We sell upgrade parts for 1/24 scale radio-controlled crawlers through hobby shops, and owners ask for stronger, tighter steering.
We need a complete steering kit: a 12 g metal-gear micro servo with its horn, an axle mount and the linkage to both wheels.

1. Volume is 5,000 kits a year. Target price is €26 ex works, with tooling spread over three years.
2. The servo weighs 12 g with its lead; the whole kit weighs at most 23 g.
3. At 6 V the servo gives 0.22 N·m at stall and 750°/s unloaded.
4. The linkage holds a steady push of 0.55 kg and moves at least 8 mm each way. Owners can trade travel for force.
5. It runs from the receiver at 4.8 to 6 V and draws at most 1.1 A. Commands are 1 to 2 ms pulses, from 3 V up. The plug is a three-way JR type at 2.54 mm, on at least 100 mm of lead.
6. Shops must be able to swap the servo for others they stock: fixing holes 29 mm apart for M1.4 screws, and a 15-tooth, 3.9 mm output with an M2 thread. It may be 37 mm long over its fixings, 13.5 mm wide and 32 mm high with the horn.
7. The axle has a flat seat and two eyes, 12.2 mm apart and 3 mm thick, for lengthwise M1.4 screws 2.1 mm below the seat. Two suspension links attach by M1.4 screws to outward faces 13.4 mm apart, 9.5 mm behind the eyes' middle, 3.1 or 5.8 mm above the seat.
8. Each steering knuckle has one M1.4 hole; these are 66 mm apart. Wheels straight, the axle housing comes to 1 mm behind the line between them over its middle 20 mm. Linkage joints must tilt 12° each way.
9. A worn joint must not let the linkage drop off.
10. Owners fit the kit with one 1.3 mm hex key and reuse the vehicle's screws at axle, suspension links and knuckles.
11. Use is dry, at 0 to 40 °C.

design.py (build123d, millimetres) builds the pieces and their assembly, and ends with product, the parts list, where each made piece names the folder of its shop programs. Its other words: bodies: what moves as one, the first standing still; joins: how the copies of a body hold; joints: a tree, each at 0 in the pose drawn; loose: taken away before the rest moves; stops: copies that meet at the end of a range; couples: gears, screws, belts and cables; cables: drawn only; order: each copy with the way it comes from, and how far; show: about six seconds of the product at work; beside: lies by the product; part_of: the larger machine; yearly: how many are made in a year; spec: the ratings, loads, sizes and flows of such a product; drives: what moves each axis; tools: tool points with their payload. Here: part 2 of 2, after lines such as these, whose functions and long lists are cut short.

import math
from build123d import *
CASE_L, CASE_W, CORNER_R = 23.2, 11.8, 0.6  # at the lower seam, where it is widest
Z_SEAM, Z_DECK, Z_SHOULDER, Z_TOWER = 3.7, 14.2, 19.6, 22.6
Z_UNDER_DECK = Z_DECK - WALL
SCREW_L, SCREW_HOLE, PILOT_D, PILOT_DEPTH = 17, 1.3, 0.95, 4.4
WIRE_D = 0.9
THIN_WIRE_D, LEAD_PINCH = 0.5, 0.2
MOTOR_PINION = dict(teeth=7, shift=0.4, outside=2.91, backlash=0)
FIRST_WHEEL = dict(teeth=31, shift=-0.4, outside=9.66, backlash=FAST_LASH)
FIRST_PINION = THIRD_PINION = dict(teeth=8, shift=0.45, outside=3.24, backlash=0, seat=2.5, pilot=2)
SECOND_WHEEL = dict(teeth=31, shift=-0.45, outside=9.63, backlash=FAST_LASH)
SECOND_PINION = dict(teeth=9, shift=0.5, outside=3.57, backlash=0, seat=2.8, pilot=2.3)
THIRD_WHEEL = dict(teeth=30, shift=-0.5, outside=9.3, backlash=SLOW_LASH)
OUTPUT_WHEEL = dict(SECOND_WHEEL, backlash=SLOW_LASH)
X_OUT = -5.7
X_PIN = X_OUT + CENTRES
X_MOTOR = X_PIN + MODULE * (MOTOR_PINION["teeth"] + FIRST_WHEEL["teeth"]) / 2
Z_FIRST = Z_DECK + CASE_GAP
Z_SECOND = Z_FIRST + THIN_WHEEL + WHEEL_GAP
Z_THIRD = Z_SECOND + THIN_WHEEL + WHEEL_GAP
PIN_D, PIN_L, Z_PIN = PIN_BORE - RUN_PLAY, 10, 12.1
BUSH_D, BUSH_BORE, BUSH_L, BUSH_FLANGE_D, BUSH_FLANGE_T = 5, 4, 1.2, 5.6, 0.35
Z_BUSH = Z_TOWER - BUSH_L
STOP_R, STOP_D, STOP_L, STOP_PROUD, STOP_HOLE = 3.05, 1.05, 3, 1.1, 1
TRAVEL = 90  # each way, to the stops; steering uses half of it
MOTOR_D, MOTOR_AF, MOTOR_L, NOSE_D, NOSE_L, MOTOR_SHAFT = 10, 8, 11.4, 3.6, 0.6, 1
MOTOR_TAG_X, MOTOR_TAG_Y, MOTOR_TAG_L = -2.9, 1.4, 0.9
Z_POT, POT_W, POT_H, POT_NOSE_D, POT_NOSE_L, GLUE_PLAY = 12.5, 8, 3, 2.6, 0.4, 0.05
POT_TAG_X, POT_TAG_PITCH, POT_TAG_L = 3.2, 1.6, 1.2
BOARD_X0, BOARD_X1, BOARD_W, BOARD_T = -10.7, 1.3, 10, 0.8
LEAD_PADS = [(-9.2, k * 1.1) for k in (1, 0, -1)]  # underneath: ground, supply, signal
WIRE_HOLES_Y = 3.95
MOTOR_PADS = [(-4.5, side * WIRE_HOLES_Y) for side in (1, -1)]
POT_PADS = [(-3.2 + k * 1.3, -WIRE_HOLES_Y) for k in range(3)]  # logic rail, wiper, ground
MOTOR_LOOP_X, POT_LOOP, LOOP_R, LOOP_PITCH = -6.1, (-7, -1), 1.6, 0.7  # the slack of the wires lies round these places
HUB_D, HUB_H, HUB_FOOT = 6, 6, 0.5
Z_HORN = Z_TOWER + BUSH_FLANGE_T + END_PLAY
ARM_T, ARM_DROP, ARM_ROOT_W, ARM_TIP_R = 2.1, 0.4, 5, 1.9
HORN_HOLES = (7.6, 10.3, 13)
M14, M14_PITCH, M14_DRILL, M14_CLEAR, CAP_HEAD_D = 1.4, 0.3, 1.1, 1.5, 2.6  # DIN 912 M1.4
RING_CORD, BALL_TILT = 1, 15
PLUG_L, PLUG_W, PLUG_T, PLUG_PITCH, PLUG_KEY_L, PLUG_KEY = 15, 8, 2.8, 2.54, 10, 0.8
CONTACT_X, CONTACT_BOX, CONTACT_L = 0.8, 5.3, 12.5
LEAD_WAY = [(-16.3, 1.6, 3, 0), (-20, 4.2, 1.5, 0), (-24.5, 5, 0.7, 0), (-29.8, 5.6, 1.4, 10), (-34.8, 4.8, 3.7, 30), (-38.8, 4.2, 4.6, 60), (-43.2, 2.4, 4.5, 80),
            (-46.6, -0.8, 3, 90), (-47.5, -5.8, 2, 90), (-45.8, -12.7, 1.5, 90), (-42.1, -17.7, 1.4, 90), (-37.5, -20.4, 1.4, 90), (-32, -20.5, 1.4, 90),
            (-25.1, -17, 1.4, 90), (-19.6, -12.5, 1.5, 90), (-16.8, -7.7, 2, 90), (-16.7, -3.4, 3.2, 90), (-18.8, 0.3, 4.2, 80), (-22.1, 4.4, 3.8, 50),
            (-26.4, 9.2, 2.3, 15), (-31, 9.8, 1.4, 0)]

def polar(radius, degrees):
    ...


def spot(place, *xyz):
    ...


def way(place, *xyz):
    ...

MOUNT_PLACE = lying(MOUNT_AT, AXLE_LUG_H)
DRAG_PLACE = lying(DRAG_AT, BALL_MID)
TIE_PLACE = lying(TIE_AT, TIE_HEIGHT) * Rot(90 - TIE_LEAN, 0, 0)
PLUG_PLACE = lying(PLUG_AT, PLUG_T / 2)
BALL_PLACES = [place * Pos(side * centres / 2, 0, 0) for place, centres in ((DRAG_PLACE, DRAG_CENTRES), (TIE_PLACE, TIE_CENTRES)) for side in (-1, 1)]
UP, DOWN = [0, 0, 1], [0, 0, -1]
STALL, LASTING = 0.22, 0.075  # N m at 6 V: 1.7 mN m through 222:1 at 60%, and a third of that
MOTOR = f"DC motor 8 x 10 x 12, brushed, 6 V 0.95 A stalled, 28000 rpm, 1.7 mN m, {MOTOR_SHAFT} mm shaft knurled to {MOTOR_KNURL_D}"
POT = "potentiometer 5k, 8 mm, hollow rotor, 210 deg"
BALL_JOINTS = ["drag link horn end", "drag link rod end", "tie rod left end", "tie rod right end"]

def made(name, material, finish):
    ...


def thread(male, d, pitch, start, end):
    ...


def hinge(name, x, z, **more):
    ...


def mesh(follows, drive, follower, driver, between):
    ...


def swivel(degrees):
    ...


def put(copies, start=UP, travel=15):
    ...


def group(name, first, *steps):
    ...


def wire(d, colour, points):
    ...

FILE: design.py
def lead_wire(k, colour):
    """From its pad through the notch, round the loop and into its contact."""
    # The notch flattens the wire by LEAD_PINCH; it is drawn round
    side, z = k - 1, Z_SEAM - WIRE_D / 2
    inside = [Vector(*LEAD_PADS[k], z), Vector(-CASE_L / 2 - 0.6, -side * WIRE_D, z)]
    plug = [Vector(spot(PLUG_PLACE, x, -side * PLUG_PITCH, 0)) for x in (PLUG_L + 0.3, CONTACT_X + CONTACT_L)]
    middle = [inside[-1], *[Vector(row[:3]) for row in LEAD_WAY], plug[0]]
    loop = []
    for before, here, after, row in zip(middle, middle[1:], middle[2:], LEAD_WAY):
        heading = (after - before).normalized()
        left, (across, up) = Vector(UP).cross(heading).normalized(), polar(side * WIRE_D, row[3])
        loop.append((here + left * across + heading.cross(left) * up, heading))
    return wire(WIRE_D, colour, [*[(p, [-1, 0, 0]) for p in inside], *loop, *[(p, way(PLUG_PLACE, -1, 0, 0)) for p in plug]])


def slack_wire(colour, tag, centre, radius, turn, pad):
    """From a tag round a loop to its hole in the board; turn: 1 if the loop bends toward +y."""
    (x, y), z = centre, tag[2]
    loop = [((x, y - turn * radius, z), [-1, 0, 0]), ((x - radius, y, z), [0, turn, 0]), ((x, y + turn * radius, z), [1, 0, 0])]
    return wire(THIN_WIRE_D, colour, [(tag, [-1, 0, 0]), *loop, (pad, DOWN if pad[2] < z else UP)])


# Supply: one rail, 4.8 to 6 V from the receiver, 10 mA idle and 0.95 A stalled, by the red and brown wires to J1.
# Logic rail: 4.2 to 5.4 V, 10 mA through diode D1, held up by C2, for controller U1 and the potentiometer.
# Motor: H-bridge Q1 to Q4 (3 A) by two wires from the holes M1. Each gate has its own pin of U1, which gives the dead time,
# and a resistor that keeps it off in a reset. C4 lies across the brushes.
# Potentiometer: three wires from the holes RV1, wiper to U1's ADC.
# Command: 1 to 2 ms pulses by the yellow wire through R1 to U1's comparator, which takes pulses of 3 V as well as 5 V.
# There is no brake; cutting the supply stops the drive.
# All eight wires are soldered on the bench. The five inner ones have a loop, so that the board lies beside the case while motor and potentiometer go in.
CABLES = [
    *[lead_wire(k, colour) for k, colour in enumerate(("#6b3a2a", "#d8402a", "#f5b400"))],
    *[slack_wire(colour, (X_MOTOR + MOTOR_TAG_X - 0.1, side * MOTOR_TAG_Y, Z_UNDER_DECK - MOTOR_L - MOTOR_TAG_L / 2),
                 (MOTOR_LOOP_X, side * (WIRE_HOLES_Y - LOOP_R)), LOOP_R, side, (*pad, Z_SEAM)) for colour, side, pad in zip(("red", "black"), (1, -1), MOTOR_PADS)],
    *[slack_wire(colour, (X_OUT + POT_TAG_X - 0.1, (1 - k) * POT_TAG_PITCH, Z_POT - POT_H - POT_TAG_L + THIN_WIRE_D / 2),
                 POT_LOOP, LOOP_R + (2 - k) * LOOP_PITCH, -1, (*POT_PADS[k], Z_SEAM + BOARD_T)) for k, colour in enumerate(("red", "white", "black"))],
]

product = {
    "name": "Micro metal-gear servo steering kit, 15T, for a 1/24 crawler",
    "yearly": 5000,
    "pieces": {
        **made("Top cover", "PA6-GF30", "black plastic"),
        **made("Middle shell", "PA6-GF30", "black plastic"),
        **made("Bottom cover", "PA6-GF30", "black plastic"),
        **made("Label", "PET", "#2b2b30 plastic"),
        **made("Motor pinion", "free-cutting steel 11SMnPb30", "steel"),
        **made("First wheel", "brass C360", "brass"),
        **made("Second wheel", "alloy steel 42CrMo4", "steel"),
        **made("Third wheel", "alloy steel 42CrMo4", "steel"),
        **made("First pinion", "case-hardening steel 16MnCr5", "steel"),
        **made("Second pinion", "case-hardening steel 16MnCr5", "steel"),
        **made("Third pinion", "case-hardening steel 16MnCr5", "steel"),
        **made("Output shaft", "case-hardening steel 16MnCr5", "nickel"),
        **made("Output wheel", "case-hardening steel 16MnCr5", "steel"),
        **made("Output bush", "phosphor bronze", "bronze"),
        **made("Deck bush", "phosphor bronze", "bronze"),
        **made("Control board", "FR4", "green plastic"),
        **made("Horn", "aluminium 6061-T6", "black anodised"),
        **made("Mount", "aluminium 6061-T6", "black anodised"),
        **made("Drag link", "aluminium 6061-T6", "black anodised"),
        **made("Tie rod", "aluminium 6061-T6", "black anodised"),
        **made("Pivot ball", "brass C360", "nickel"),
        "Motor can": {"bought": MOTOR, "material": "steel", "finish": "zinc steel", "grams": 2.6},
        "Motor rotor": {"bought": MOTOR, "material": "steel", "finish": "copper", "grams": 1},
        "Potentiometer body": {"bought": POT, "material": "PBT", "finish": "#24506e plastic", "grams": 0.45},
        "Potentiometer rotor": {"bought": POT, "material": "acetal", "finish": "white plastic", "grams": 0.05},
        "Gear pin": {"bought": f"hardened and ground pin {PIN_D:g}x{PIN_L}", "material": "bearing steel 100Cr6", "finish": "steel", "grams": 0.06},
        "Stop pin": {"bought": f"coiled spring pin {STOP_HOLE}x{STOP_L}", "material": "spring steel", "finish": "steel", "grams": 0.02},
        "Case screw": {"bought": f"TAPPING 1.2x{SCREW_L}"},
        "Horn screw": {"bought": "ISO10642 M2x6", "finish": "blackened steel"},
        "Link screw": {"bought": "socket cap screw DIN 912 M1.4x8", "material": "steel", "finish": "blackened steel", "grams": 0.14, "threads": [thread(True, M14, M14_PITCH, [0, 0, 0], [0, 0, -8])]},
        "Ear screw": {"bought": "socket cap screw DIN 912 M1.4x6", "material": "steel", "finish": "blackened steel", "grams": 0.12, "threads": [thread(True, M14, M14_PITCH, [0, 0, 0], [0, 0, -6])]},
        "O-ring": {"bought": "ORING 2.5x1", "material": "rubber NBR"},
        "Plug housing": {"bought": "JR servo plug housing, 3 ways at 2.54", "material": "PA6", "finish": "black plastic", "grams": 0.25},
        "Plug contact": {"bought": "crimp socket contact 2.54, 3 A", "material": "brass", "finish": "tin", "grams": 0.06},
    },
    "bodies": {
        "frame": ["Middle shell-1"],
        "output": ["Output shaft-1", "Output wheel-1", "Stop pin-1", "Horn-1", "Horn screw-1", "Potentiometer rotor-1"],
        "third cluster": ["Third pinion-1", "Third wheel-1"],
        "second cluster": ["Second pinion-1", "Second wheel-1"],
        "first cluster": ["First pinion-1", "First wheel-1"],
        "rotor": ["Motor rotor-1", "Motor pinion-1"],
        "mount": ["Mount-1"],
        "drag link": ["Drag link-1"],
        "tie rod": ["Tie rod-1"],
        **{name: [f"Pivot ball-{k}", f"O-ring-{k}"] for k, name in enumerate(BALL_JOINTS, 1)},
    },
    "joins": [
        ["Motor can-1", "Middle shell-1", "press"],  # a push fit: ribs stop it turning and the bottom cover shuts it in
        ["Potentiometer body-1", "Middle shell-1", "glue"],
        ["Gear pin-1", "Top cover-1", "press"],  # shut in between two blind holes
        ["Output bush-1", "Top cover-1", "press"],
        ["Deck bush-1", "Middle shell-1", "press"],
        ["Motor pinion-1", "Motor rotor-1", "press"],
        *[[f"{stage} wheel-1", f"{stage} pinion-1", "press"] for stage in ("First", "Second", "Third")],
        ["Output wheel-1", "Output shaft-1", "press"],
        ["Stop pin-1", "Output wheel-1", "press"],
        ["Label-1", "Middle shell-1", "glue"],
        *[[f"Plug contact-{k}", "Plug housing-1", "snap"] for k in (1, 2, 3)],
    ],
    "joints": [
        hinge("output", X_OUT, Z_BUSH + BUSH_L / 2, range=[-TRAVEL, TRAVEL]),
        hinge("third cluster", X_PIN, Z_THIRD + 1),
        hinge("second cluster", X_OUT, Z_SECOND + 1),
        hinge("first cluster", X_PIN, Z_FIRST + 1),
        hinge("rotor", X_MOTOR, Z_UNDER_DECK),
        *[{"name": name, "type": "slide", "on": "frame", "moves": name, "at": spot(place, 0, 0, 0), "axis": UP, "range": [0, 8], "loose": True}
          for name, place in (("mount", MOUNT_PLACE), ("drag link", DRAG_PLACE), ("tie rod", TIE_PLACE))],
        *[{"name": name, "type": "ball", "on": " ".join(name.split()[:2]), "moves": name, "at": spot(place, 0, 0, 0), "axis": way(place, 0, 0, 1), "range": [-BALL_TILT, BALL_TILT]}
          for name, place in zip(BALL_JOINTS, BALL_PLACES)],
    ],
    "stops": [{"joint": "output", "at": end, "between": ["Stop pin-1", "Top cover-1"]} for end in (-TRAVEL, TRAVEL)],
    "couples": [
        mesh("third cluster", "output", THIRD_PINION, OUTPUT_WHEEL, ["Third pinion-1", "Output wheel-1"]),
        mesh("second cluster", "third cluster", SECOND_PINION, THIRD_WHEEL, ["Second pinion-1", "Third wheel-1"]),
        mesh("first cluster", "second cluster", FIRST_PINION, SECOND_WHEEL, ["First pinion-1", "Second wheel-1"]),
        mesh("rotor", "first cluster", MOTOR_PINION, FIRST_WHEEL, ["Motor pinion-1", "First wheel-1"]),
    ],
    "drives": [{"joint": "output", "by": ["Motor can-1", "Motor rotor-1"], "rated": LASTING, "peak": STALL, "speed": 750, "brake": False}],
    "tools": [{"on": "Horn-1", "at": [X_OUT, HORN_HOLES[-1], Z_HORN + HUB_H - ARM_DROP], "payload_kg": 0.55}],  # within the lasting torque, at the outer hole
    "cables": CABLES,
    "order": [
        # The servo is built upside down in its top cover, so that every gear finds its axle standing.
        {"put": ["Top cover-1"]},
        put("Output bush-1", travel=4),
        put("Gear pin-1", DOWN, 10),
        group("output gear", "Output shaft-1", put("Output wheel-1", DOWN, 12), put("Stop pin-1", travel=10)),
        put("@output gear", DOWN),
        *[step for stage in ("Third", "Second", "First") for step in (group(stage, f"{stage} pinion-1", put(f"{stage} wheel-1", DOWN, 4)), put(f"@{stage}", DOWN, 12))],
        group("deck", "Middle shell-1", put("Deck bush-1", travel=4)),
        put("@deck", DOWN, 8),
        group("motor", ["Motor can-1", "Motor rotor-1"], put("Motor pinion-1", travel=5)),
        put("@motor", DOWN),
        put(["Potentiometer body-1", "Potentiometer rotor-1"], DOWN),  # both at mid-travel; the flats and the rotor's slot are in sight
        put("Control board-1", DOWN, 5),
        put("Bottom cover-1", DOWN, 6),
        put([f"Case screw-{k}" for k in (1, 2, 3, 4)], DOWN, SCREW_L + 2),
        put("Label-1", [0, -1, 0], 5),
        put("Horn-1", travel=6),
        put("Horn screw-1", travel=8),
        group("plug", "Plug housing-1", put([f"Plug contact-{k}" for k in (1, 2, 3)], way(PLUG_PLACE, 1, 0, 0))),
        put("@plug", travel=5),
        *[step for link, place, ends in (("Drag link", DRAG_PLACE, (1, 2)), ("Tie rod", TIE_PLACE, (3, 4))) for step in (
            group(link, f"{link}-1", put([f"Pivot ball-{k}" for k in ends], way(place, 0, 0, -1), 6), put([f"O-ring-{k}" for k in ends], way(place, 0, 0, 1), 4)),
            put(f"@{link}", travel=10))],
        put("Mount-1"),
        put(["Link screw-1", "Link screw-2", "Link screw-3", "Ear screw-1", "Ear screw-2"], travel=5),
    ],
    "show": [
        {"move": {"output": 45, "drag link": 5, "tie rod": 5}, "seconds": 0.8},
        {"move": {"output": -45, **swivel(BALL_TILT)}, "seconds": 1},
        {"move": {"output": 90, **swivel(-BALL_TILT)}, "seconds": 1.2},
        {"move": {"output": -90, **swivel(0)}, "seconds": 1.6},
        {"move": {"output": 0, "drag link": 0, "tie rod": 0}, "seconds": 1.2},
    ],
    "beside": ["Link screw-1", "Link screw-2", "Link screw-3", "Ear screw-1", "Ear screw-2"],  # packed with the kit
    "part_of": "1/24 scale radio-controlled crawler",
    "spec": {
        "grams": 20,  # the servo's 12 g, and an estimate of 8 g for the rest of the kit
        "volts": 6,
        "loads": [{"joint": "output", "newton_metres": STALL}],
    },
}
